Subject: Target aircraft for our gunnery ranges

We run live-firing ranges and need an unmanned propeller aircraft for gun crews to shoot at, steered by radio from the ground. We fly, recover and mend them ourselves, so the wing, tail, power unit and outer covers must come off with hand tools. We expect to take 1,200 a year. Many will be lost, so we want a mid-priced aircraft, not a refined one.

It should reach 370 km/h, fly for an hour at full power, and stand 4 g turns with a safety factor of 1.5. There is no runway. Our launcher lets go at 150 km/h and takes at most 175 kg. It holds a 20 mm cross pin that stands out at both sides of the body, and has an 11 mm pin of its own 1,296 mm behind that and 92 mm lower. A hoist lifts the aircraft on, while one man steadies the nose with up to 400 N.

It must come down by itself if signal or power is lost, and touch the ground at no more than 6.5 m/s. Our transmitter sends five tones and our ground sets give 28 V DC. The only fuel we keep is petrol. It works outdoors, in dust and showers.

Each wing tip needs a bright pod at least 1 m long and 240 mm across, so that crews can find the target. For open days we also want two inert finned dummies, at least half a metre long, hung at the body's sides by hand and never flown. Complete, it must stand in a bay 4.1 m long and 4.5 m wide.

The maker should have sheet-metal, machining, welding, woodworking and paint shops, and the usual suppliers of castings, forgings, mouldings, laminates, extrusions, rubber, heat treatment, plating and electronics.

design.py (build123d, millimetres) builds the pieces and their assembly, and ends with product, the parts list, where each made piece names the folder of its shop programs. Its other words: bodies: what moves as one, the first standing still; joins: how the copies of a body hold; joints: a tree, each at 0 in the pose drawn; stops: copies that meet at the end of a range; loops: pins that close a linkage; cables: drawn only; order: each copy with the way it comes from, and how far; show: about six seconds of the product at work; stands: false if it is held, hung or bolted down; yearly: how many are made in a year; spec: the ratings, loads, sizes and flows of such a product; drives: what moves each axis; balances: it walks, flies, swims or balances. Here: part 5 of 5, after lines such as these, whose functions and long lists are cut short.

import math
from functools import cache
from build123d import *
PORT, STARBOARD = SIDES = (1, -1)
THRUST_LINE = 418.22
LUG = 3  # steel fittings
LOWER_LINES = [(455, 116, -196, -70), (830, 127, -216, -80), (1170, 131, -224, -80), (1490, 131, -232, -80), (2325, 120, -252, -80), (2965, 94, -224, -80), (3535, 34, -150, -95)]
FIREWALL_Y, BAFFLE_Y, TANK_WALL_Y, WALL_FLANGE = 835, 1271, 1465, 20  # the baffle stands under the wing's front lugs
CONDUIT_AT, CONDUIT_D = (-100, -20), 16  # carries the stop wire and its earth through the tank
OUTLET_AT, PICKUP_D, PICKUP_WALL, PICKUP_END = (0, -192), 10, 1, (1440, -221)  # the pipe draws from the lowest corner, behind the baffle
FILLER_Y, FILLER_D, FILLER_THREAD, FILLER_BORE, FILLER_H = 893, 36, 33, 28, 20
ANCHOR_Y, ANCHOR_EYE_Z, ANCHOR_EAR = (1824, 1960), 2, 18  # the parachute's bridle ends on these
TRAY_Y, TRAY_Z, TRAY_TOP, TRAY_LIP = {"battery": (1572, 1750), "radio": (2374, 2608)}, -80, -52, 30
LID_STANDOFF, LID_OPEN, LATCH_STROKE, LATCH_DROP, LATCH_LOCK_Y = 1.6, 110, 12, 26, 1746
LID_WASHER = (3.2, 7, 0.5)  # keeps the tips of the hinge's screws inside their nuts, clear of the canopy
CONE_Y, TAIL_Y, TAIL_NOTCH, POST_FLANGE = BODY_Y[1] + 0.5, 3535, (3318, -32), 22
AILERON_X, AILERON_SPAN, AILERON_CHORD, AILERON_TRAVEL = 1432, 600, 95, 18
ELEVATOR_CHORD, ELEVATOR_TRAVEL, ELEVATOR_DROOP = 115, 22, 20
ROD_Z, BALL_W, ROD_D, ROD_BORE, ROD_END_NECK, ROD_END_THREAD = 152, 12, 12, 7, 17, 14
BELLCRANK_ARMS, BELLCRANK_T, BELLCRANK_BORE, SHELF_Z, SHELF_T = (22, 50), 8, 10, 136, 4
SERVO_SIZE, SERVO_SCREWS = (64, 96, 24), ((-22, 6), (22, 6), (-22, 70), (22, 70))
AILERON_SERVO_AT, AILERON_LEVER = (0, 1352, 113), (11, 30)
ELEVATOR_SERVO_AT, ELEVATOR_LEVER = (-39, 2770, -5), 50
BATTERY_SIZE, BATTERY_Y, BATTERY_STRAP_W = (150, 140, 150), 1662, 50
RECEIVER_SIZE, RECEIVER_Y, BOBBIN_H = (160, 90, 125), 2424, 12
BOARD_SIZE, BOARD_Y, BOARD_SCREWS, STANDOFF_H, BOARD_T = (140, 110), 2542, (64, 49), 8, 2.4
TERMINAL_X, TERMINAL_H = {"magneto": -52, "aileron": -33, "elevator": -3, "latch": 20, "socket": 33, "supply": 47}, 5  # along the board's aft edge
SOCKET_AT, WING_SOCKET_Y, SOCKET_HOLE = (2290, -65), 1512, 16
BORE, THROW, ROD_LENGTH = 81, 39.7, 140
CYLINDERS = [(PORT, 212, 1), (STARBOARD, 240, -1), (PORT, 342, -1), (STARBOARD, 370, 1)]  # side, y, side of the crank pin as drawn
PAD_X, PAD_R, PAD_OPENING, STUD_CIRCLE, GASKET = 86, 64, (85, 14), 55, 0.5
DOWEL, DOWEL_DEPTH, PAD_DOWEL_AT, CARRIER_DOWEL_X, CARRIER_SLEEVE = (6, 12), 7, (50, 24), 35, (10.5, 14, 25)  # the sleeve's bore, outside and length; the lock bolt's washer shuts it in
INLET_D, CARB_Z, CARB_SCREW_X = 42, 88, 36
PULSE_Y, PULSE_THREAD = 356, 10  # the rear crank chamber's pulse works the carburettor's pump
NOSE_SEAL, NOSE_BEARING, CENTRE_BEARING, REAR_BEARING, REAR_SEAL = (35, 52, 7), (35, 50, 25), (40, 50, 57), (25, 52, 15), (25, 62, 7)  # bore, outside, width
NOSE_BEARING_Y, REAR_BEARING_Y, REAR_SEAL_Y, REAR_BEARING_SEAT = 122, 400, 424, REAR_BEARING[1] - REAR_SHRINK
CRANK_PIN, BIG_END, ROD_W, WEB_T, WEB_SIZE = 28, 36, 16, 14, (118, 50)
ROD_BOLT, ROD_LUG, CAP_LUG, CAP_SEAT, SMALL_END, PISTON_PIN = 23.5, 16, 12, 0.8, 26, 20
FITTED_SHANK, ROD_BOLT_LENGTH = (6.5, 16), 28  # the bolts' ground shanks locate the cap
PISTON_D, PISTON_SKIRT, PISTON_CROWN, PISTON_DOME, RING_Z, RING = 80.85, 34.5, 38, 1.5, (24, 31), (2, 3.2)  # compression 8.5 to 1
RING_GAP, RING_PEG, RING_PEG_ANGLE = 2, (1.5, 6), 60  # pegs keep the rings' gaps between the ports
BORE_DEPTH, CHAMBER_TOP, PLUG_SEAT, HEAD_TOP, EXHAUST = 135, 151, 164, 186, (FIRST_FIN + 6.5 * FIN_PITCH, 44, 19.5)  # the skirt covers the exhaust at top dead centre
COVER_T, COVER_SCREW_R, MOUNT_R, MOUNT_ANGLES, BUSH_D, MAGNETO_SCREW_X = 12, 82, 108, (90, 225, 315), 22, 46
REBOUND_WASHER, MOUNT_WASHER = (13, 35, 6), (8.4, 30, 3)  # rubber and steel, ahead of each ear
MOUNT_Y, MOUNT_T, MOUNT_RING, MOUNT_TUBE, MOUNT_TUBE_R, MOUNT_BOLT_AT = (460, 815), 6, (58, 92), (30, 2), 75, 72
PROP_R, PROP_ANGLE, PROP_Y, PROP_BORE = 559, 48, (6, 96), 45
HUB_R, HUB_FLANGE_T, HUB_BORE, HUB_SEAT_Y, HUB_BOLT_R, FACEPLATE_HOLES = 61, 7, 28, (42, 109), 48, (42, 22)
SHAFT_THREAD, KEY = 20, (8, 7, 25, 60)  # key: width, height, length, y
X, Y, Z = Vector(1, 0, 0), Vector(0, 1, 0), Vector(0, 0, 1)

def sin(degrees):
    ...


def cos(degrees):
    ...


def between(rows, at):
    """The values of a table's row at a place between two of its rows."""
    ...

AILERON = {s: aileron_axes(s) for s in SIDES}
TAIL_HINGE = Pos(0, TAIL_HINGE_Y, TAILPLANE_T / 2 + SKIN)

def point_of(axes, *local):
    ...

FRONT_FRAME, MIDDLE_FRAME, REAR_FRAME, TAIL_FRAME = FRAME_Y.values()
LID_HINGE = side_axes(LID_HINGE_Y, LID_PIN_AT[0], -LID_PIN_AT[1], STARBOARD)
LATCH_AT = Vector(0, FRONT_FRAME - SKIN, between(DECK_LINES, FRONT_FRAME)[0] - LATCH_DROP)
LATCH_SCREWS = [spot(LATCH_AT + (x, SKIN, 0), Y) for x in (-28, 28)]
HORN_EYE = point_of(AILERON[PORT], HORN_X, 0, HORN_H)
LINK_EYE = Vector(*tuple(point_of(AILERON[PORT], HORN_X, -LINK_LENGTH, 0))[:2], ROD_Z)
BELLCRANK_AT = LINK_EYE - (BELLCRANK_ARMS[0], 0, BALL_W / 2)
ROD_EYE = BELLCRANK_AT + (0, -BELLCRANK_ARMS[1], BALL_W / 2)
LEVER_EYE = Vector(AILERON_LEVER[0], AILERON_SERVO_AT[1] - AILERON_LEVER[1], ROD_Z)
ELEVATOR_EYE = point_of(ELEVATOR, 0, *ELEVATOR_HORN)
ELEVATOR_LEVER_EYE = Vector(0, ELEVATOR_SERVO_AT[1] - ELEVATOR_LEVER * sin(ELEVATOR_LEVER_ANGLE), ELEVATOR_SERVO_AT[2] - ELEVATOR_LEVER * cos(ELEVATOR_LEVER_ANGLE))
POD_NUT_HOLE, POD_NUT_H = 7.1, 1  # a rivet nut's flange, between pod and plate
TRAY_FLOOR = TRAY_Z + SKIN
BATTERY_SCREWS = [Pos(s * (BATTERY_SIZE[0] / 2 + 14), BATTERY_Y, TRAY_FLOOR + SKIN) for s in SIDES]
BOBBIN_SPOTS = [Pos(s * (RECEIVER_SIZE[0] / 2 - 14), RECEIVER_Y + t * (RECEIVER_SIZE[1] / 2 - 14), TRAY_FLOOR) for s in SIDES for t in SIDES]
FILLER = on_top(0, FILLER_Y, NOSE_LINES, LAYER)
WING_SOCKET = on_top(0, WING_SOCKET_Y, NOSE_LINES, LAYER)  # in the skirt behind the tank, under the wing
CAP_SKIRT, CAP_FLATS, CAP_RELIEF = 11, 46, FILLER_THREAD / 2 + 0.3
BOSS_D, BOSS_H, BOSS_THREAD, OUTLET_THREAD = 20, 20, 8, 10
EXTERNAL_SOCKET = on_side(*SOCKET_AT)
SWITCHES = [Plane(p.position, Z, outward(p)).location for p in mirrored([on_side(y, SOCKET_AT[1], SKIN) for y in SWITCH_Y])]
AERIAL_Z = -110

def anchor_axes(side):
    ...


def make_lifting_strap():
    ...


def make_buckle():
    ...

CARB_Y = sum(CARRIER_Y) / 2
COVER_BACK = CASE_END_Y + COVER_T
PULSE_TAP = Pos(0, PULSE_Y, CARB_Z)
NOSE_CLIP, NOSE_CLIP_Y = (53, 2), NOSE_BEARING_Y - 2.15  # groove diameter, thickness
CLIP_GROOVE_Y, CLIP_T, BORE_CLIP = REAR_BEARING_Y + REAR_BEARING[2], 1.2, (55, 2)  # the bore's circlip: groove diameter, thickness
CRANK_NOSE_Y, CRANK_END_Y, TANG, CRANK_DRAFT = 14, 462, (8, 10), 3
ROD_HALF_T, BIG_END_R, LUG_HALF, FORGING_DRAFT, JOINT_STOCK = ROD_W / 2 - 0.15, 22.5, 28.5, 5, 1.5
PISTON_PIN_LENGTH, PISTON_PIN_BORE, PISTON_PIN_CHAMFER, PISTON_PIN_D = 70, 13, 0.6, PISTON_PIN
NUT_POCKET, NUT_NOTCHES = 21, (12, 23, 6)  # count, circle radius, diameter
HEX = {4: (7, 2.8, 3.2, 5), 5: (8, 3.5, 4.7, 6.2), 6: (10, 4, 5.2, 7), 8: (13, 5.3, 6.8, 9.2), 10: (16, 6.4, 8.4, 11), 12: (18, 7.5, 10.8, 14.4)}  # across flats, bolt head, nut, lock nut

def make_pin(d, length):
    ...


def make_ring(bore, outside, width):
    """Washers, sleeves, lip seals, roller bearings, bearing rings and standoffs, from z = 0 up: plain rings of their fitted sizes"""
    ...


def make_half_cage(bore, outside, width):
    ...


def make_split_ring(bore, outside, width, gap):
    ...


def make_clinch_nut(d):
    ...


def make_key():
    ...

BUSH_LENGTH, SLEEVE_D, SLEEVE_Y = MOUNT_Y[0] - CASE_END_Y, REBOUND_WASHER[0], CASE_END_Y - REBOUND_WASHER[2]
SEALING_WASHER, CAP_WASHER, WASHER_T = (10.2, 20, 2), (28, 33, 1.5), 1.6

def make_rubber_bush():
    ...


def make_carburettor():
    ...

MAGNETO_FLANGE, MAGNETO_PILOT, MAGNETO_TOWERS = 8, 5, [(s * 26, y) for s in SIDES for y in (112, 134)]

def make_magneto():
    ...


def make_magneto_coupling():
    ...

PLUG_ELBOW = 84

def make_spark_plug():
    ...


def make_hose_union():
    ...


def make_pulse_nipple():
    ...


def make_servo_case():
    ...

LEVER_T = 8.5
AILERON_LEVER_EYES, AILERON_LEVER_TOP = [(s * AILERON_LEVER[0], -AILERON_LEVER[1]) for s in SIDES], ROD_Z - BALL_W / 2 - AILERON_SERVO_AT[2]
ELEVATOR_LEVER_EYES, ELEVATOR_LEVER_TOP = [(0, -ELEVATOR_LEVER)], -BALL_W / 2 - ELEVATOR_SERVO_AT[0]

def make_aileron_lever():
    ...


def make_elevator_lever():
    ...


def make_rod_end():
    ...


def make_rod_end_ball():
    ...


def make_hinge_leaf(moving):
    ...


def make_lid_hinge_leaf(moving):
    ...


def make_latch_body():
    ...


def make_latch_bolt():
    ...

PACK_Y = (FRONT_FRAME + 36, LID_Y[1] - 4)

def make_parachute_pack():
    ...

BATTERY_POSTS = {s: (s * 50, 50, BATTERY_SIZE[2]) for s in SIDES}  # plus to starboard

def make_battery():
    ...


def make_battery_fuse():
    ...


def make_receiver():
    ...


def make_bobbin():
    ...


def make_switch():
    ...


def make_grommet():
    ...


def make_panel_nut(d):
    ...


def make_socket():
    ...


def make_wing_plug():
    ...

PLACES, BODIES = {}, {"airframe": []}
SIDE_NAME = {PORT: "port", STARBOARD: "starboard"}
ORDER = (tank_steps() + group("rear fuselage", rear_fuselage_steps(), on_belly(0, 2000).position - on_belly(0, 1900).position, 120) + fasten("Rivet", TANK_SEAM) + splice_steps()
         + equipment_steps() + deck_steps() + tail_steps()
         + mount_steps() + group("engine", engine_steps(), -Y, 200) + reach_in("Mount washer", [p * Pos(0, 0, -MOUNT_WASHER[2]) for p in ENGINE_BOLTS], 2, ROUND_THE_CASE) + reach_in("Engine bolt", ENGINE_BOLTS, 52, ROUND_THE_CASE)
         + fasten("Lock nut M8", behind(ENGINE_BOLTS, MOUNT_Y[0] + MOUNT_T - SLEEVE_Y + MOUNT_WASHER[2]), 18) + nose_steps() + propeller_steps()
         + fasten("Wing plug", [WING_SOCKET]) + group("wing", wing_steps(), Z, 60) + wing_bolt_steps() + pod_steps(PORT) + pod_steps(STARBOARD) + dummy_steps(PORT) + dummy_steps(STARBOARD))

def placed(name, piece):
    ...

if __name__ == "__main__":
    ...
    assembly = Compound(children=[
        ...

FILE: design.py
        *placed("Clinch nut M5", make_clinch_nut(5)),  # Clinch nut M5
        *placed("Clinch nut M6", make_clinch_nut(6)),  # Clinch nut M6
        *placed("Standoff", make_ring(3, 4.2, STANDOFF_H)),  # Standoff
        *placed("Pivot washer", make_ring(6.4, 18, 1.6)),  # Pivot washer
        *placed("Mount washer", make_ring(*MOUNT_WASHER)),  # Mount washer
        *placed("Washer M3", make_ring(*LID_WASHER)),  # Washer M3
        *placed("Washer M8", make_ring(8.4, 16, WASHER_T)),  # Washer M8
        *placed("Sealing washer", make_ring(*SEALING_WASHER)),  # Sealing washer
        *placed("Cap washer", make_ring(*CAP_WASHER)),  # Cap washer
        *placed("Key", make_key()),  # Key
        *placed("Circlip", make_split_ring(23.9, 30, CLIP_T, 3)),  # Circlip
        *placed("Bore circlip", make_split_ring(46, BORE_CLIP[0] - 0.02, BORE_CLIP[1], 10)),  # Bore circlip
        *placed("Nose circlip", make_split_ring(44, NOSE_CLIP[0] - 0.02, NOSE_CLIP[1], 10)),  # Nose circlip
        *placed("Ring peg", make_pin(*RING_PEG)),  # Ring peg
        *placed("Carrier sleeve", make_ring(*CARRIER_SLEEVE)),  # Carrier sleeve
        *placed("Dowel", make_pin(*DOWEL)),  # Dowel
        *placed("Piston ring", make_split_ring(BORE - 2 * RING[1], BORE - 0.02, RING[0], RING_GAP)),  # Piston ring
        *placed("Nose seal", make_ring(*NOSE_SEAL)),  # Nose seal
        *placed("Rear seal", make_ring(*REAR_SEAL)),  # Rear seal
        *placed("Nose bearing", make_ring(NOSE_BEARING[0] + 0.02, *NOSE_BEARING[1:])),  # Nose bearing
        *placed("Centre cage", make_half_cage(CENTRE_BEARING[0] + 0.02, *CENTRE_BEARING[1:])),  # Centre cage
        *placed("Big-end cage", make_half_cage(CRANK_PIN + 0.02, BIG_END, 2 * ROD_HALF_T)),  # Big-end cage
        *placed("Small-end bearing", make_ring(PISTON_PIN_D + 0.03, SMALL_END, 2 * ROD_HALF_T)),  # Small-end bearing
        *placed("Rear bearing outer ring", make_ring(33.6, *REAR_BEARING[1:])),  # Rear bearing outer ring
        *placed("Rear bearing inner ring", make_ring(REAR_BEARING[0], 33.6, REAR_BEARING[2])),  # Rear bearing inner ring
        *placed("Rubber bush", make_rubber_bush()),  # Rubber bush
        *placed("Rebound washer", make_ring(*REBOUND_WASHER)),  # Rebound washer
        *placed("Bush sleeve", make_ring(8.2, SLEEVE_D, MOUNT_Y[0] - SLEEVE_Y)),  # Bush sleeve
        *placed("Carburettor", make_carburettor()),  # Carburettor
        *placed("Magneto", make_magneto()),  # Magneto
        *placed("Magneto coupling", make_magneto_coupling()),  # Magneto coupling
        *placed("Spark plug", make_spark_plug()),  # Spark plug
        *placed("Hose union", make_hose_union()),  # Hose union
        *placed("Pulse nipple", make_pulse_nipple()),  # Pulse nipple
        *placed("Servo", make_servo_case()),  # Servo
        *placed("Aileron lever", make_aileron_lever()),  # Aileron lever
        *placed("Elevator lever", make_elevator_lever()),  # Elevator lever
        *placed("Rod end", make_rod_end()),  # Rod end
        *placed("Rod end ball", make_rod_end_ball()),  # Rod end ball
        *placed("Hinge leaf", make_hinge_leaf(False)),  # Hinge leaf
        *placed("Moving hinge leaf", make_hinge_leaf(True)),  # Moving hinge leaf
        *placed("Lid hinge", make_lid_hinge_leaf(False)),  # Lid hinge
        *placed("Lid hinge leaf", make_lid_hinge_leaf(True)),  # Lid hinge leaf
        *placed("Latch", make_latch_body()),  # Latch
        *placed("Latch bolt", make_latch_bolt()),  # Latch bolt
        *placed("Parachute pack", make_parachute_pack()),  # Parachute pack
        *placed("Lifting strap", make_lifting_strap()),  # Lifting strap
        *placed("Buckle", make_buckle()),  # Buckle
        *placed("Battery", make_battery()),  # Battery
        *placed("Battery fuse", make_battery_fuse()),  # Battery fuse
        *placed("Receiver", make_receiver()),  # Receiver
        *placed("Bobbin", make_bobbin()),  # Bobbin
        *placed("Switch", make_switch()),  # Switch
        *placed("Grommet", make_grommet()),  # Grommet
        *placed("Switch nut", make_panel_nut(12)),  # Switch nut
        *placed("Socket", make_socket()),  # Socket
        *placed("Socket nut", make_panel_nut(SOCKET_HOLE)),  # Socket nut
        *placed("Wing plug", make_wing_plug()),  # Wing plug
    ])


CLAD, ALLOY, CASTING = "aluminium 6061-T4", "aluminium 6061-T6", "aluminium A356"
TANK_STEEL, MILD, STRONG, CASE_STEEL = "steel DC01", "mild steel S235", "structural steel S355", "case-hardening steel 16MnCr5"
OLIVE, GREY, RED, YELLOW, BLACK, PRIMER = "#4a4d40 paint", "#62666e paint", "#d9443f paint", "#f2bd13 paint", "#1c1c20 paint", "aluminium"
SERVO_NAME, ROD_END_NAME = "self-centring position servo 28 V 3 A, 12 N m, with feedback potentiometer and amplifier", "aircraft rod end, 5 mm bore, M8 x 1 shank"
LID_HINGE_NAME, LATCH_NAME = "continuous torsion-bar spring hinge with stop, 42 x 396", "power-to-hold solenoid bolt 28 V 0.4 A, spring release 40 N, 12 mm stroke, with ground lock"
BUSH_NAME = "flanged rubber engine bush 22 x 24 with bonded steel sleeve 30 long"


def thread(male, d, pitch, start, end):
    return {"male": male, "d": d, "pitch": pitch, "from": list(start), "to": list(end)}


def lever_threads(eyes, top):
    return [thread(False, 5, 0.8, (*p, top), (*p, top - LEVER_T)) for p in eyes]


def made(material, finish, *threads):
    return {"material": material, "finish": finish, **({"threads": list(threads)} if threads else {})}


def bought(name, material=None, finish=None, grams=None, *threads, **more):
    entry = {"bought": name, "material": material, "finish": finish, "grams": grams, "threads": list(threads), **more}
    return {key: value for key, value in entry.items() if value}


PIECES = {
    "Upper nose": made(CLAD, OLIVE),
    "Lower nose": made(CLAD, OLIVE),
    "Nose strip": made(CLAD, PRIMER),
    "Upper tank shell": made(TANK_STEEL, OLIVE),
    "Lower tank shell": made(TANK_STEEL, OLIVE),
    "Firewall": made(TANK_STEEL, OLIVE),
    "Firewall doubler": made(STRONG, OLIVE),
    "Baffle": made(TANK_STEEL, "steel"),
    "Tank wall": made(TANK_STEEL, OLIVE),
    "Conduit": made(MILD, "steel"),
    "Pick-up pipe": made(MILD, "steel"),
    "Filler neck": made(MILD, OLIVE, thread(True, FILLER_THREAD, 1.5, (0, 0, FILLER_H), (0, 0, 7))),
    "Filler cap": made(ALLOY, "aluminium", thread(False, FILLER_THREAD, 1.5, (0, 0, -CAP_SKIRT), (0, 0, -3))),
    "Side boss": made(MILD, OLIVE),
    "Mount boss": made(MILD, OLIVE),
    "Outlet boss": made(MILD, OLIVE),
    "Launch pin": made(STRONG, OLIVE),
    "Wing lug": made(STRONG, OLIVE),
    "Skid": made(TANK_STEEL, OLIVE),
    "Keel": made(CLAD, OLIVE),
    "Launch shoe": made(CLAD, OLIVE),
    "Body skin": made(CLAD, OLIVE),
    "Saddle deck": made(CLAD, OLIVE),
    "Parachute lid": made(CLAD, OLIVE),
    "Equipment cover": made(CLAD, OLIVE),
    "Rear deck": made(CLAD, OLIVE),
    "Port tail cone": made(CLAD, OLIVE),
    "Starboard tail cone": made(CLAD, OLIVE),
    "Front frame": made(CLAD, PRIMER),
    "Middle frame": made(CLAD, PRIMER),
    "Rear frame": made(CLAD, PRIMER),
    "Tail frame": made(CLAD, PRIMER),
    "Tail post": made(CLAD, OLIVE),
    "Port front longeron": made(CLAD, OLIVE),
    "Port rear longeron": made(CLAD, OLIVE),
    "Starboard front longeron": made(CLAD, OLIVE),
    "Starboard rear longeron": made(CLAD, OLIVE),
    "Longeron splice": made(CLAD, PRIMER),
    "Kink splice": made(CLAD, PRIMER),
    "Bridle anchor": made(STRONG, OLIVE),
    "Belly strap": made(CLAD, PRIMER),
    "Spine strap": made(CLAD, PRIMER),
    "Battery tray": made(CLAD, PRIMER),
    "Radio tray": made(CLAD, PRIMER),
    "Tailplane seat": made(CLAD, OLIVE),
    "Battery strap": made(CLAD, PRIMER),
    "Relay cover": made(CLAD, PRIMER),
    "Relay board": made("FR4", "green plastic"),
    "Lid catch": made(CLAD, PRIMER),
    "Lid seal": made("foam", "black rubber"),
    "Strap plate": made(TANK_STEEL, OLIVE),
    "Dummy": made("beech", BLACK),
    "Dummy fin": made(CLAD, BLACK),
    "Hanger": made(TANK_STEEL, OLIVE),
    "Port wing skin": made(CLAD, GREY),
    "Starboard wing skin": made(CLAD, GREY),
    "Port spar": made(ALLOY, PRIMER),
    "Starboard spar": made(ALLOY, PRIMER),
    "Port rear spar": made(CLAD, GREY),
    "Starboard rear spar": made(CLAD, GREY),
    "Port aileron spar": made(CLAD, GREY),
    "Starboard aileron spar": made(CLAD, GREY),
    "Rib 1": made(CLAD, PRIMER),
    "Rib 2": made(CLAD, PRIMER),
    "Rib 3": made(CLAD, PRIMER),
    "Rib 4": made(CLAD, PRIMER),
    "Rib 5": made(CLAD, PRIMER),
    "Rib 6": made(CLAD, PRIMER),
    "Nose rib 1": made(CLAD, PRIMER),
    "Nose rib 2": made(CLAD, PRIMER),
    "Nose rib 3": made(CLAD, PRIMER),
    "Nose rib 4": made(CLAD, PRIMER),
    "Port tip rib": made(CLAD, RED),
    "Starboard tip rib": made(CLAD, RED),
    "Centre strap": made(CLAD, GREY),
    "Spar joiner": made(STRONG, OLIVE),
    "Drag rib": made(STRONG, OLIVE),
    "Spar doubler": made("steel 42CrMo4", OLIVE),  # hardened and tempered to yield at 900 MPa
    "Rear lug": made(MILD, OLIVE),
    "Servo tray": made(STRONG, OLIVE),
    "Servo bracket": made(CLAD, PRIMER),
    "Bellcrank shelf": made(STRONG, OLIVE),
    "Bellcrank": made(ALLOY, "aluminium"),
    "Pivot post": made("brass C360", "brass"),

    "Aileron rod": made(ALLOY, "aluminium"),
    "Aileron link": made(ALLOY, "aluminium"),
    "Elevator rod": made(ALLOY, "aluminium"),
    "Aileron top": made(CLAD, RED),
    "Aileron shell": made(CLAD, RED),
    "Elevator top": made(CLAD, GREY),
    "Elevator shell": made(CLAD, GREY),
    "Surface rib": made(CLAD, PRIMER),
    "Horn rib": made(CLAD, PRIMER),
    "Aileron horn": made(CLAD, RED),
    "Elevator horn": made(CLAD, GREY),
    "Horn fairing": made(CLAD, RED),
    "Pod shell": made("ASA", YELLOW),
    "Opposite pod shell": made("ASA", YELLOW),
    "Pod web": made("plywood", "plywood"),
    "Port pod plate": made(CLAD, RED),
    "Starboard pod plate": made(CLAD, RED),
    "Tailplane skin": made(CLAD, GREY),
    "Tailplane spar": made(CLAD, GREY),
    "Tailplane rib": made(CLAD, PRIMER),
    "Tailplane tip": made(CLAD, RED),
    "Tail spacer": made(ALLOY, "aluminium"),
    "Fin skin": made(CLAD, RED),
    "Fin spar": made(CLAD, PRIMER),
    "Lower fin rib": made(CLAD, PRIMER),
    "Upper fin rib": made(CLAD, PRIMER),
    "Fin cap": made(CLAD, BLACK),
    "Port fin bracket": made(CLAD, RED),
    "Starboard fin bracket": made(CLAD, RED),
    "Fin clip": made(CLAD, RED),
    "Crankcase": made(CASTING, "#b9464b paint"),
    "Rear cover": made(CASTING, "aluminium"),
    "Upper carrier": made(ALLOY, "aluminium"),
    "Lower carrier": made(ALLOY, "aluminium"),
    "Crankshaft": made(CASE_STEEL, "steel", thread(True, SHAFT_THREAD, 1.5, (0, CRANK_NOSE_Y, 0), (0, HUB_SEAT_Y[0] - 2, 0))),
    "Con rod": made(CASE_STEEL, "steel"),
    "Rod cap": made(CASE_STEEL, "steel"),
    "Piston": made(CASTING, "aluminium"),
    "Piston pin": made(CASE_STEEL, "steel"),
    "Pin plug": made(ALLOY, "aluminium"),
    "Cylinder": made("aluminium A380", "#7f8288 paint"),
    "Base gasket": made("card", "card"),
    "Cover gasket": made("card", "card"),
    "Carburettor gasket": made("card", "card"),
    "Front mount ring": made(STRONG, OLIVE),
    "Rear mount ring": made(STRONG, OLIVE),
    "Mount tube": made(MILD, OLIVE),
    "Propeller": made("maple", "#c98a2e maple"),
    "Hub": made("steel C45", "zinc steel"),
    "Faceplate": made(MILD, "zinc steel"),
    "Shaft nut": made("steel C45", "zinc steel", thread(False, SHAFT_THREAD, 1.5, (0, CRANK_NOSE_Y, 0), (0, HUB_SEAT_Y[0], 0))),
    "Rivet": bought("aluminium locked-stem blind rivet 3.2 x 6, NAS1398B4, 1730 N in shear", "aluminium", GREY, set=True),
    "Medium rivet": bought("aluminium locked-stem blind rivet 3.2 x 7, NAS1398B4, 1730 N in shear", "aluminium", GREY, set=True),
    "Long rivet": bought("aluminium locked-stem blind rivet 3.2 x 8, NAS1398B4, 1730 N in shear", "aluminium", GREY, set=True),
    "Anchor rivet": bought("steel blind rivet 3.2 x 9", "steel", "zinc steel", set=True),
    "Shelf rivet": bought("steel blind rivet 3.2 x 10", "steel", "zinc steel", set=True),
    "Buckle rivet": bought("aluminium blind rivet 3.2 x 12", "aluminium", GREY, set=True),
    "Rivet nut": bought("rivet nut M5", "aluminium", "aluminium", None, thread(False, 5, 0.8, (0, 0, POD_NUT_H), (0, 0, -11)), set=True),
    "Sheet screw": bought("TAPPING 3.5x6.5"),
    "Wood screw": bought("round-head wood screw 4 x 25", "steel", "zinc steel", None, thread(True, 4, -1.8, (0, 0, 0), (0, 0, -25))),
    "Screw M3x4": bought("ISO7045 M3x4"),
    "Screw M3x6": bought("ISO7045 M3x6"),
    "Screw M4x6": bought("ISO7045 M4x6"),
    "Screw M4x10": bought("ISO7045 M4x10"),
    "Screw M5x8": bought("ISO7045 M5x8"),
    "Screw M5x12": bought("ISO7045 M5x12"),
    "Lever bolt": bought("ISO4017 M5x20"),
    "Bolt M6x20": bought("ISO4017 M6x20"),
    "Bolt M6x25": bought("ISO4017 M6x25"),
    "Bolt M6x30": bought("ISO4017 M6x30"),
    "Bolt M6x35": bought("ISO4017 M6x35"),
    "Tail bolt": bought("ISO4017 M6x35"),
    "Carburettor bolt": bought("ISO4017 M6x70"),
    "Bolt M8x20": bought("ISO4017 M8x20"),
    "Wing bolt": bought("ISO4017 M8x16"),
    "Engine bolt": bought("ISO4017 M8x50"),
    "Propeller bolt": bought("ISO4017 M8x120"),
    "Carrier lock bolt": bought("ISO4017 M10x45"),
    "Rod bolt": bought("con-rod bolt M6 x 28, 12.9, socket head, ground shank 6.5", "steel", "blackened steel", None, thread(True, 6, 1, (0, 0, -FITTED_SHANK[1]), (0, 0, -ROD_BOLT_LENGTH))),
    "Carrier screw": bought("ISO4762 M6x35"),
    "Cylinder stud": bought("ROD M8x35"),
    "Lock nut M4": bought("ISO10511 M4"),
    "Lock nut M5": bought("all-metal lock nut M5", "steel", "zinc steel", None, thread(False, 5, 0.8, (0, 0, 0), (0, 0, HEX[5][2]))),
    "Lock nut M6": bought("ISO7040 M6"),
    "Lock nut M8": bought("ISO7040 M8"),
    "Weld nut": bought("prevailing-torque hexagon weld nut M8", "steel", OLIVE, None, thread(False, 8, 1.25, (0, 0, 0), (0, 0, HEX[8][2]))),
    "Lock nut M12": bought("ISO7040 M12"),
    "Clinch nut M3": bought("flat self-clinching nut M3 for 1 mm sheet", "steel", "zinc steel", None, thread(False, 3, 0.5, (0, 0, -0.9), (0, 0, 1.5))),
    "Clinch nut M4": bought("CLINCH M4"),
    "Clinch nut M5": bought("CLINCH M5"),
    "Clinch nut M6": bought("CLINCH M6"),
    "Standoff": bought("STANDOFF M3x8"),
    "Pivot washer": bought("plain washer 6.4 x 18 x 1.6", "steel", "zinc steel"),
    "Mount washer": bought("plain washer 8.4 x 30 x 3", "steel", "zinc steel"),
    "Washer M3": bought("ISO7089 M3"),
    "Washer M8": bought("ISO7089 M8"),
    "Sealing washer": bought("copper sealing washer 10 x 20 x 2", "copper", "copper"),
    "Cap washer": bought("flat sealing washer 28 x 33 x 1.5", "rubber NBR", "black rubber"),
    "Key": bought("round-ended key 8 x 7 x 25", "steel", "steel"),
    "Circlip": bought("shaft circlip 25 x 1.2", "spring steel", "blackened steel", flexible=True),
    "Bore circlip": bought("bore circlip 52 x 2", "spring steel", "blackened steel", flexible=True),
    "Nose circlip": bought("bore circlip 50 x 2", "spring steel", "blackened steel", flexible=True),
    "Ring peg": bought("ISO2338 1.5x6"),
    "Carrier sleeve": bought("ground dowel sleeve 10.5 x 14 x 25", "steel", "steel"),
    "Dowel": bought("ISO2338 6x12"),
    "Piston ring": bought("piston ring 81 x 2", "spring steel", "blackened steel", flexible=True),
    "Nose seal": bought("lip seal 35 x 52 x 7", "rubber NBR", "black rubber"),
    "Rear seal": bought("lip seal 25 x 62 x 7", "rubber NBR", "black rubber"),
    "Nose bearing": bought("needle roller bearing 35 x 50 x 25", "steel", "steel", 130),
    "Centre cage": bought("half of a split needle roller bearing 40 x 50 x 57, rollers over 53", "steel", "steel", 110),
    "Big-end cage": bought("half of a split needle roller cage 28 x 36 x 16, rollers 11.8 long", "steel", "steel", 18),
    "Small-end bearing": bought("needle roller bearing 20 x 26 x 16", "steel", "steel", 18),
    "Rear bearing outer ring": bought("BEARING 6205"),
    "Rear bearing inner ring": bought("BEARING 6205"),
    "Rubber bush": bought(BUSH_NAME, "rubber NR", "black rubber"),
    "Rebound washer": bought("rubber rebound washer 13 x 35 x 6", "rubber NR", "black rubber"),
    "Bush sleeve": bought(BUSH_NAME, "steel", "zinc steel"),
    "Carburettor": bought("diaphragm carburettor, 42 mm bore, with pulse-driven fuel pump (0.3 bar, 45 l/h), strainer and air scoop", "aluminium", "#8a8378 paint", 1100),
    "Magneto": bought("four-outlet flange magneto with 62 mm pilot and slotted ears", "aluminium", BLACK, 2900),
    "Magneto coupling": bought("four-outlet flange magneto with 62 mm pilot and slotted ears", "steel", "steel", 150),
    "Spark plug": bought("screened spark plug M14 x 1.25 with elbow", "steel", "#7a4a3c paint", 110, thread(True, 14, 1.25, (0, 0, 0), (0, 0, -12.5))),
    "Hose union": bought("fuel hose union M10 x 1 with gauze filter and crimp ferrule for 8 mm hose", "brass", "brass", None, thread(True, OUTLET_THREAD, 1, (0, 0, 0), (0, 0, -10))),
    "Pulse nipple": bought("hose nipple M10 x 1 for 6 mm hose", "brass", "brass", None, thread(True, PULSE_THREAD, 1, (0, 0, 0), (0, 0, -9))),
    "Servo": bought(SERVO_NAME, "aluminium", BLACK, 1300, *[thread(False, 4, 0.7, (x, y, 0), (x, y, 10)) for x, y in SERVO_SCREWS]),
    "Aileron lever": bought(SERVO_NAME, "steel", "zinc steel", 80, *lever_threads(AILERON_LEVER_EYES, AILERON_LEVER_TOP)),
    "Elevator lever": bought(SERVO_NAME, "steel", "zinc steel", 80, *lever_threads(ELEVATOR_LEVER_EYES, ELEVATOR_LEVER_TOP)),
    "Rod end": bought(ROD_END_NAME, "steel", "zinc steel", None, thread(True, 8, 1, (ROD_END_NECK, 0, 0), (ROD_END_NECK + ROD_END_THREAD, 0, 0))),
    "Rod end ball": bought(ROD_END_NAME, "steel", "steel"),
    "Hinge leaf": bought("aircraft continuous hinge 42 x 490", "aluminium", GREY),
    "Moving hinge leaf": bought("aircraft continuous hinge 42 x 490", "aluminium", GREY),
    "Lid hinge": bought(LID_HINGE_NAME, "steel", OLIVE),
    "Lid hinge leaf": bought(LID_HINGE_NAME, "steel", OLIVE),
    "Latch": bought(LATCH_NAME, "steel", "zinc steel", 420, *[thread(False, 4, 0.7, (p.position.X, 0, 0), (p.position.X, -5, 0)) for p in LATCH_SCREWS]),
    "Latch bolt": bought(LATCH_NAME, "steel", "steel"),
    "Parachute pack": bought("packed recovery parachute, 11.6 m canopy reefed to 3% for 2 s, with 1.3 m pilot chute that brakes for 3 s first, riser and three-leg bridle of 4 mm wire rope on swaged forks", "fabric", "#6b6a4e fabric", 12000),
    "Lifting strap": bought("cotton webbing strap 38 x 2", "fabric", "#9a9788 fabric", 40),
    "Buckle": bought("strap buckle 38 mm, drilled for rivets", "steel", "zinc steel"),
    "Battery": bought("sealed aircraft battery 28 V 10 Ah", "plastic", "black plastic", 8000, *[thread(True, 8, 1.25, p, Vector(p) + Z * 10) for p in BATTERY_POSTS.values()]),
    "Battery fuse": bought("terminal fuse 15 A 58 V for an M8 post", "plastic", "red plastic", 25, thread(False, 8, 1.25, (0, 0, 0), (0, 0, 11))),
    "Receiver": bought("five-tone command receiver 28 V 20 W", "aluminium", "grey paint", 3000, *[thread(False, 4, 0.7, (p.position.X, p.position.Y - RECEIVER_Y, 0), (p.position.X, p.position.Y - RECEIVER_Y, 12)) for p in BOBBIN_SPOTS]),
    "Bobbin": bought("rubber bobbin mount 15 x 12 with M4 studs", "steel", "black rubber", 8, thread(True, 4, 0.7, (0, 0, 0), (0, 0, -8)), thread(True, 4, 0.7, (0, 0, BOBBIN_H), (0, 0, BOBBIN_H + 8))),
    "Switch": bought("toggle switch 28 V 20 A", "plastic", "black plastic", 30, thread(True, 12, 0.75, (0, 0, 0), (0, 0, 10))),
    "Grommet": bought("rubber grommet 4 x 8", "rubber", "black rubber"),
    "Switch nut": bought("thin nut M12 x 0.75", "brass", "nickel", None, thread(False, 12, 0.75, (0, 0, 0), (0, 0, 2.5))),
    "Socket": bought("five-pin keyed panel socket 28 V 7 A", "aluminium", "nickel", 20, thread(True, SOCKET_HOLE, 1, (0, 0, 0), (0, 0, -13))),
    "Socket nut": bought("thin nut M16 x 1", "brass", "nickel", None, thread(False, SOCKET_HOLE, 1, (0, 0, 0), (0, 0, 2.5))),
    "Wing plug": bought("five-pin keyed cable plug 28 V 7 A", "aluminium", "nickel", 25),
}
for name, entry in PIECES.items():
    if "bought" not in entry:
        entry["folder"] = name.lower().replace(" ", "_").replace("-", "")


def every(piece):
    return [f"{piece}-{k + 1}" for k in range(len(PLACES[piece]))]


def joined(how, other, *pieces):
    return [[copy, other, how] for piece in pieces for copy in every(piece)]


def paired(how, pieces, others):
    """Each copy with its share of the others, in the order of fitting."""
    a, b = every(pieces), every(others)
    return [[copy, b[k * len(b) // len(a)], how] for k, copy in enumerate(a)]


JOINS = (joined("weld", "Lower tank shell-1", "Upper tank shell", "Firewall", "Firewall doubler", "Baffle", "Tank wall", "Launch pin", "Skid")
         + joined("weld", "Upper tank shell-1", "Firewall", "Firewall doubler", "Baffle", "Tank wall", "Filler neck", "Side boss", "Wing lug")
         + joined("weld", "Firewall-1", "Conduit", "Outlet boss", "Pick-up pipe") + joined("weld", "Firewall doubler-1", "Mount boss") + joined("weld", "Tank wall-1", "Conduit")
         + joined("weld", "Spar joiner-1", "Drag rib") + paired("weld", "Rear lug", "Drag rib") + paired("weld", "Weld nut", "Drag rib")
         + joined("weld", "Front mount ring-1", "Mount tube") + joined("weld", "Rear mount ring-1", "Mount tube")
         + [[dowel, "Upper carrier-1" if k < 2 else "Crankcase-1", "press"] for k, dowel in enumerate(every("Dowel"))]
         + joined("press", "Crankcase-1", "Nose bearing", "Nose seal") + joined("press", "Rear cover-1", "Rear bearing outer ring", "Rear seal") + joined("press", "Crankshaft-1", "Rear bearing inner ring")
         + paired("press", "Small-end bearing", "Con rod") + paired("press", "Piston pin", "Piston") + paired("press", "Pin plug", "Piston pin") + paired("press", "Ring peg", "Piston")
         + joined("press", "Radio tray-1", "Standoff", "Clinch nut M4") + joined("press", "Battery tray-1", "Clinch nut M5") + joined("press", "Parachute lid-1", "Clinch nut M3")
         + [[nut, work, "press"] for nut, work in zip(every("Clinch nut M6"), ["Tailplane seat-1"] * 4 + every("Bellcrank shelf"))]
         + joined("press", "Socket-1", "Wing plug")  # held by its bayonet ring
         + joined("glue", "Front frame-1", "Lid seal") + joined("glue", "Tailplane skin-1", "Tail spacer")
         + paired("glue", "Pod shell", "Pod web") + paired("glue", "Opposite pod shell", "Pod web") + paired("glue", "Dummy fin", "Dummy"))


def at(*point):
    return [round(c, 3) for c in Vector(*point) + Z * THRUST_LINE]


def way(*vector):
    return [round(c, 6) for c in Vector(*vector).normalized()]


def joint(name, kind, on, point, axis, limits=None, moves=None, **more):
    return {"name": name, "type": kind, "on": on, "moves": moves or name, "at": at(point), "axis": way(axis), **({"range": limits} if limits else {}), **more}


AILERON_LEVER_TRAVEL, ELEVATOR_LEVER_TRAVEL = 22, (-2, 56)
# The ailerons' linkage is differential: about 18 degrees up and 16 down.
JOINTS = [joint("propeller", "hinge", "airframe", (0, REAR_BEARING_Y + REAR_BEARING[2] / 2, 0), -Y),
          joint("aileron lever", "hinge", "airframe", Vector(AILERON_SERVO_AT) + Z * 16, Z, [-AILERON_LEVER_TRAVEL, AILERON_LEVER_TRAVEL]),
          joint("elevator lever", "hinge", "airframe", Vector(ELEVATOR_SERVO_AT) + X * 16, X, list(ELEVATOR_LEVER_TRAVEL)),
          joint("elevator", "hinge", "airframe", TAIL_HINGE.position, X, [ELEVATOR_DROOP - ELEVATOR_TRAVEL, ELEVATOR_DROOP + ELEVATOR_TRAVEL]),
          joint("elevator rod", "ball", "elevator lever", ELEVATOR_LEVER_EYE, ELEVATOR_EYE - ELEVATOR_LEVER_EYE),
          joint("latch", "slide", "airframe", LATCH_AT - Y * 15, -Y, [0, LATCH_STROKE], "latch bolt"),
          joint("lid", "hinge", "airframe", LID_HINGE.position, Plane(LID_HINGE).x_dir, [0, LID_OPEN], after={"latch": LATCH_STROKE}, holds_by=["Latch bolt-1", "Lid catch-1"])]
LOOPS = [{"between": ["elevator rod", "elevator"], "type": "ball", "at": at(ELEVATOR_EYE), "axis": way(X)}]
for k, (side, y, throw) in enumerate(CYLINDERS, 1):
    small_end = (throw * THROW + side * ROD_LENGTH, y, 0)
    JOINTS += [joint(f"rod {k}", "hinge", "propeller", (throw * THROW, y, 0), Y), joint(f"piston {k}", "slide", "airframe", small_end, X * -throw, [0, 2 * THROW])]
    LOOPS.append({"between": [f"rod {k}", f"piston {k}"], "at": at(small_end), "axis": way(Y)})
for side, hand in SIDE_NAME.items():
    lever, crank, rod_eye, link, horn = (Vector(side * p.X, p.Y, p.Z) for p in (LEVER_EYE, BELLCRANK_AT, ROD_EYE, LINK_EYE, HORN_EYE))
    JOINTS += [joint(f"{hand} aileron", "hinge", "airframe", point_of(AILERON[side], 0, 0, 0), Plane(AILERON[side]).x_dir, [-AILERON_TRAVEL, AILERON_TRAVEL]),
               joint(f"{hand} bellcrank", "hinge", "airframe", crank - Z * BELLCRANK_T / 2, Z),
               joint(f"{hand} rod", "ball", "aileron lever", lever, rod_eye - lever), joint(f"{hand} link", "ball", f"{hand} bellcrank", link, horn - link)]
    LOOPS += [{"between": [f"{hand} rod", f"{hand} bellcrank"], "type": "ball", "at": at(rod_eye), "axis": way(Z)},
              {"between": [f"{hand} link", f"{hand} aileron"], "type": "ball", "at": at(horn), "axis": way(X)}]


def cable(d, *points, finish="black rubber", on="airframe"):
    """A cable through points of one body, running on smoothly at each."""
    points = [Vector(p) for p in points]
    legs = [(b - a).normalized() for a, b in zip(points, points[1:])]
    return {"d": d, "finish": finish, "through": [[on, at(p), way(a + b)] for p, a, b in zip(points, legs[:1] + legs, legs + legs[-1:])]}


def in_longeron(side, ys, z=-27):
    return [(side * (between(LOWER_LINES, y)[0] - 10), y, z) for y in ys]


def terminal(name, dx=0):
    """From a terminal on the relay board, out of the cover's aft end."""
    return [(TERMINAL_X[name] + dx, BOARD_Y + BOARD_SIZE[1] / 2 + dy, TRAY_Z + STANDOFF_H + BOARD_T + TERMINAL_H) for dy in (-2, 12)]


def forward_run(side, last_y, z=-27):
    """From behind the relay board, forward inside a longeron."""
    return [(side * 70, 2634, -46), (side * 90, 2622, z - 4), *in_longeron(side, [y for y in (2580, 2470, MIDDLE_FRAME, 2300, 2060, 1840, 1750, 1620) if y >= last_y], z)]


def plug_lead(side, y, _):
    front, tower = y < CARB_Y, COVER_BACK + MAGNETO_TOWERS[y < CARB_Y][1]
    elbow, x, mid = PAD_X + GASKET + PLUG_SEAT + PLUG_ELBOW, 62 + 10 * front, y + (60 if front else 36)
    path = [(26, tower, 46), (27, tower - 4, 72 + 8 * front), (x - 12, 510, 92), (x, MOUNT_Y[0], 90 - 10 * front), (x + 18, 416, 84), (125 + 10 * front, max(mid, 340), 78), (200, mid - 4, 76), (275, mid - 12, 62), (elbow - 8, y + 12, 32), (elbow, y, 7)]
    return cable(8, *[(side * x, y, z) for x, y, z in path], finish="#3d3835 rubber")


def bridle_leg(side):
    path = [(118, 1872, 4), (114, 1846, 6), (96, 1820, 10), (40, 1814, 14), (14, 1822, 14), (10, PACK_Y[0], 14)]
    return cable(4, point_of(anchor_axes(side), 0, ANCHOR_EYE_Z, -LUG), *[(side * x, y, z) for x, y, z in path], finish="steel")


def switch_lug(k, dy):
    return [point_of(SWITCHES[k], 0, 0, -8) + Y * (dy * f) for f in (14, 24)]


def under_tray(side, dz=0):
    """From behind the relay board, under its tray and through the middle frame."""
    return [(side * x, y, z + dz) for x, y, z in ((66, 2634, -70), (88, 2630, -92), (92, 2590, -100), (70, 2400, -130), (38, 2366, -132), (66, 2338, -92), (88, 2326, -66))]


MINUS_POST = Vector(BATTERY_POSTS[PORT]) + (0, BATTERY_Y, TRAY_FLOOR + 10)
RECEIVER_TOP = TRAY_FLOOR + BOBBIN_H + RECEIVER_SIZE[2] + 14
SOCKET_TAIL = point_of(EXTERNAL_SOCKET, 0, 0, -13)
LOCK_WIRE = [(NUT_NOTCHES[1], 60, -8), (32, 69, -7), (HUB_BOLT_R - 7.6, PROP_ANGLE + 30, -5)]  # radius, angle, y: from the shaft nut to a propeller nut
STOP_WIRE = [(-108, 1560, -24), *[(CONDUIT_AT[0], y, CONDUIT_AT[1]) for y in (1490, 1460, 1150, 840, 800)], (-60, 700, -12), (0, COVER_BACK + 190, 0), (0, COVER_BACK + 158, 0)]
EARTH_WIRE = [*[(x, y, z - 4) for x, y, z in STOP_WIRE[:-2]], *[(-MAGNETO_SCREW_X, COVER_BACK + MAGNETO_FLANGE + HEX[6][1] + dy, 0) for dy in (40, 0)]]
SERVICE_LOOP = [(3, 1511, 141), (24, 1504, 145), (52, 1508, 134), (46, 1532, 117), (0, 1538, 114), (-48, 1530, 114), (-60, 1495, 116), (-36, 1468, 122), (-4, 1458, 129)]  # the wing lifts 200 before its plug is pulled

# One rail: battery 28 V, through its own fuse (15 A) and the master switch (20 A) to the board, on 2.5 mm2 leads; minus is bonded to the airframe.
# The external socket has a terminal of its own behind the switch, and charges the battery in place.
# The board has three fused branches: 5 A for each servo (3 A rated), and 3 A for the receiver (0.7 A, six commands back on the same lead), coils and latch.
# Each servo has four cores: plus, minus and two commands from relays. It follows its own potentiometer to the set throw while a tone lasts, and back to neutral after.
# For full speed the elevator's throw is set to 5 degrees (3.7 g, 6 N m); the whole travel is for slow flight.
# Fail-safe: the hold relay keeps the latch shut (0.4 A) and the run relay keeps the magneto free only while there is power and carrier, and no tone for the parachute.
# Losing any of them stops the engine and lets the parachute out. The ignition switch also shorts the magneto; on the ground the latch's lock keeps the lid shut.
# The engine hangs in rubber, so an earth wire runs beside the stop wire, from the board's minus to a lug under one of the magneto's bolts.
CABLES = [*[plug_lead(*c) for c in CYLINDERS],
          cable(4, *switch_lug(1, -1), (-115, 2060, -64), (-117, 1880, -62), (-117, 1850, -62), (-100, 1822, -60), (-42, 1812, -50), (-40, 1785, -40), (-62, 1752, -8), (-88, 1738, 40), (-90, 1722, 68), (-76, 1713, 78), (-60, 1712, 78), finish="red rubber"),
          cable(4, *terminal("supply", -2.5), (0, 2636, -64), *under_tray(STARBOARD, -9), (-110, 2310, -86), (-112, 2266, -84), *switch_lug(1, 1)[::-1], finish="red rubber"),
          cable(4, *terminal("supply", 2.5), *forward_run(PORT, 1800, -22), (108, 1734, -18), (112, 1726, 12), (92, 1722, 70), (62, 1716, 94), MINUS_POST),
          cable(3, MINUS_POST, (60, 1706, 91), (84, 1694, 70), (89, 1672, -20), point_of(BATTERY_SCREWS[0], 0, 0, 4)),
          cable(4, *terminal("socket"), *under_tray(PORT), (92, 2304, -65), SOCKET_TAIL - X * 6, SOCKET_TAIL),
          cable(4, *terminal("latch"), *forward_run(PORT, 1840, -29), (118, 1780, -27), (100, 1746, -14), (92, 1742, 30), (60, 1746, 70), (34, 1752, LATCH_AT.Z), (19, 1754, LATCH_AT.Z)),
          cable(5, *terminal("elevator"), (10, 2628, -40), (14, 2646, -12), (12, 2668, -6), (4, 2678, -5), (0, 2686, -5)),
          cable(5, *terminal("aileron"), *forward_run(STARBOARD, 1600, -26), (-108, 1574, -16), (-84, 1544, 18), (-30, 1516, 54), point_of(WING_SOCKET, 0, 0, -30), point_of(WING_SOCKET, 0, 0, -13)),
          cable(5, point_of(WING_SOCKET, 0, 0, 26), *SERVICE_LOOP, (0, AILERON_SERVO_AT[1] + SERVO_SIZE[1] - 12, 130)),
          *[bridle_leg(side) for side in SIDES],
          cable(3, *terminal("magneto"), *forward_run(STARBOARD, 1600, -32), *STOP_WIRE, finish="white rubber"),
          cable(3, *terminal("magneto", -2.5), *forward_run(STARBOARD, 1600, -36), *EARTH_WIRE),
          cable(3, *terminal("magneto", 2.5), *under_tray(STARBOARD), *switch_lug(0, 1)[::-1], finish="white rubber"),
          cable(3, *terminal("magneto", -2.5), *under_tray(STARBOARD, -4), (-110, 2310, -79), (-112, 2275, -79), (-112, 2262, -73), *switch_lug(0, -1)[::-1]),
          cable(6, (30, RECEIVER_Y + 20, RECEIVER_TOP), (28, RECEIVER_Y + 32, RECEIVER_TOP + 8), (20, RECEIVER_Y + 54, 50), (0, RECEIVER_Y + 53, -30), (0, RECEIVER_Y + 54, -56), (0, BOARD_Y - BOARD_SIZE[1] / 2 + 2, -65)),
          cable(3, (-40, RECEIVER_Y + 20, RECEIVER_TOP), (-36, RECEIVER_Y + 34, RECEIVER_TOP + 5), (0, 2560, 30), (36, REAR_FRAME, 8), (30, TAIL_FRAME, -70), (14, 3300, -105), (0, TAIL_Y - 30, AERIAL_Z), (0, TAIL_Y + 10, AERIAL_Z), (0, TAIL_Y + 90, AERIAL_Z - 6)),
          cable(11, (0, FIREWALL_Y - BOSS_H - 22, OUTLET_AT[1]), (-4, 750, OUTLET_AT[1] + 2), (-70, 640, -120), (-102, 520, -10), (-100, MOUNT_Y[0], 26), (-96, 420, 72), (-60, 396, 106), (-46, CARB_Y + 84, CARB_Z + 22), (-46, CARB_Y + 68, CARB_Z + 22), finish="#4a4038 rubber"),
          cable(9, point_of(PULSE_TAP, 0, 0, 14), point_of(PULSE_TAP, 0, 0, 26), (4, PULSE_Y + 22, CARB_Z + 48), (14, PULSE_Y + 44, CARB_Z + 34), (18, PULSE_Y + 24, CARB_Z + 15), (18, CARB_Y + 56, CARB_Z + GASKET + 14), finish="#4a4038 rubber"),
          cable(1, *[(r * cos(a), y, r * sin(a)) for r, a, y in LOCK_WIRE], finish="steel", on="propeller")]

product = {
    "name": "Target drone",
    "yearly": 1200,
    "pieces": PIECES,
    "bodies": BODIES,
    "joins": JOINS,
    "joints": JOINTS,
    "loops": LOOPS,
    "stops": [{"joint": "lid", "at": LID_OPEN, "between": ["Lid hinge leaf-1", "Lid hinge-1"]}],
    "drives": [{"joint": "propeller", "by": ["Crankcase-1", "Crankshaft-1"], "rated": 126, "peak": 140, "speed": 4100 * 6},
               {"joint": "aileron lever", "by": ["Servo-2", "Aileron lever-1"], "rated": 12, "peak": 20, "speed": 60},
               {"joint": "elevator lever", "by": ["Servo-1", "Elevator lever-1"], "rated": 12, "peak": 20, "speed": 60},
               {"joint": "latch", "by": ["Latch-1", "Latch bolt-1"], "rated": 40, "peak": 40, "speed": 80}],
    "balances": True,  # it flies
    "stands": False,
    "cables": CABLES,
    "order": ORDER,
    "show": [{"move": {"propeller": 720}, "seconds": 1.2},
             {"move": {"propeller": 1440, "aileron lever": 20, "elevator lever": 28}, "seconds": 1, "steady": True},
             {"move": {"propeller": 2160, "aileron lever": -20, "elevator lever": 54}, "seconds": 1, "steady": True},
             {"move": {"propeller": 2880, "aileron lever": 0, "elevator lever": 28}, "seconds": 1},
             {"move": {"latch": LATCH_STROKE}, "seconds": 0.4},
             {"move": {"lid": LID_OPEN}, "seconds": 1.2}],
    "spec": {"grams": 130000, "size": [4068, 3680, None], "volts": 28,
             "flows": [{"of": "petrol", "bar": 0.1, "in": at(FILLER.position + Z * 10), "out": at(OUTLET_AT[0], FIREWALL_Y - BOSS_H - 18, OUTLET_AT[1]), "bore": 5}],
             "work": [{"drive": "aileron lever", "by": "motor", "out": "port aileron", "travel": 33, "newtons": 7000, "rated": 12000},
                      {"drive": "elevator lever", "by": "motor", "out": "elevator", "travel": 43, "newtons": 10000, "rated": 12000}]},
}
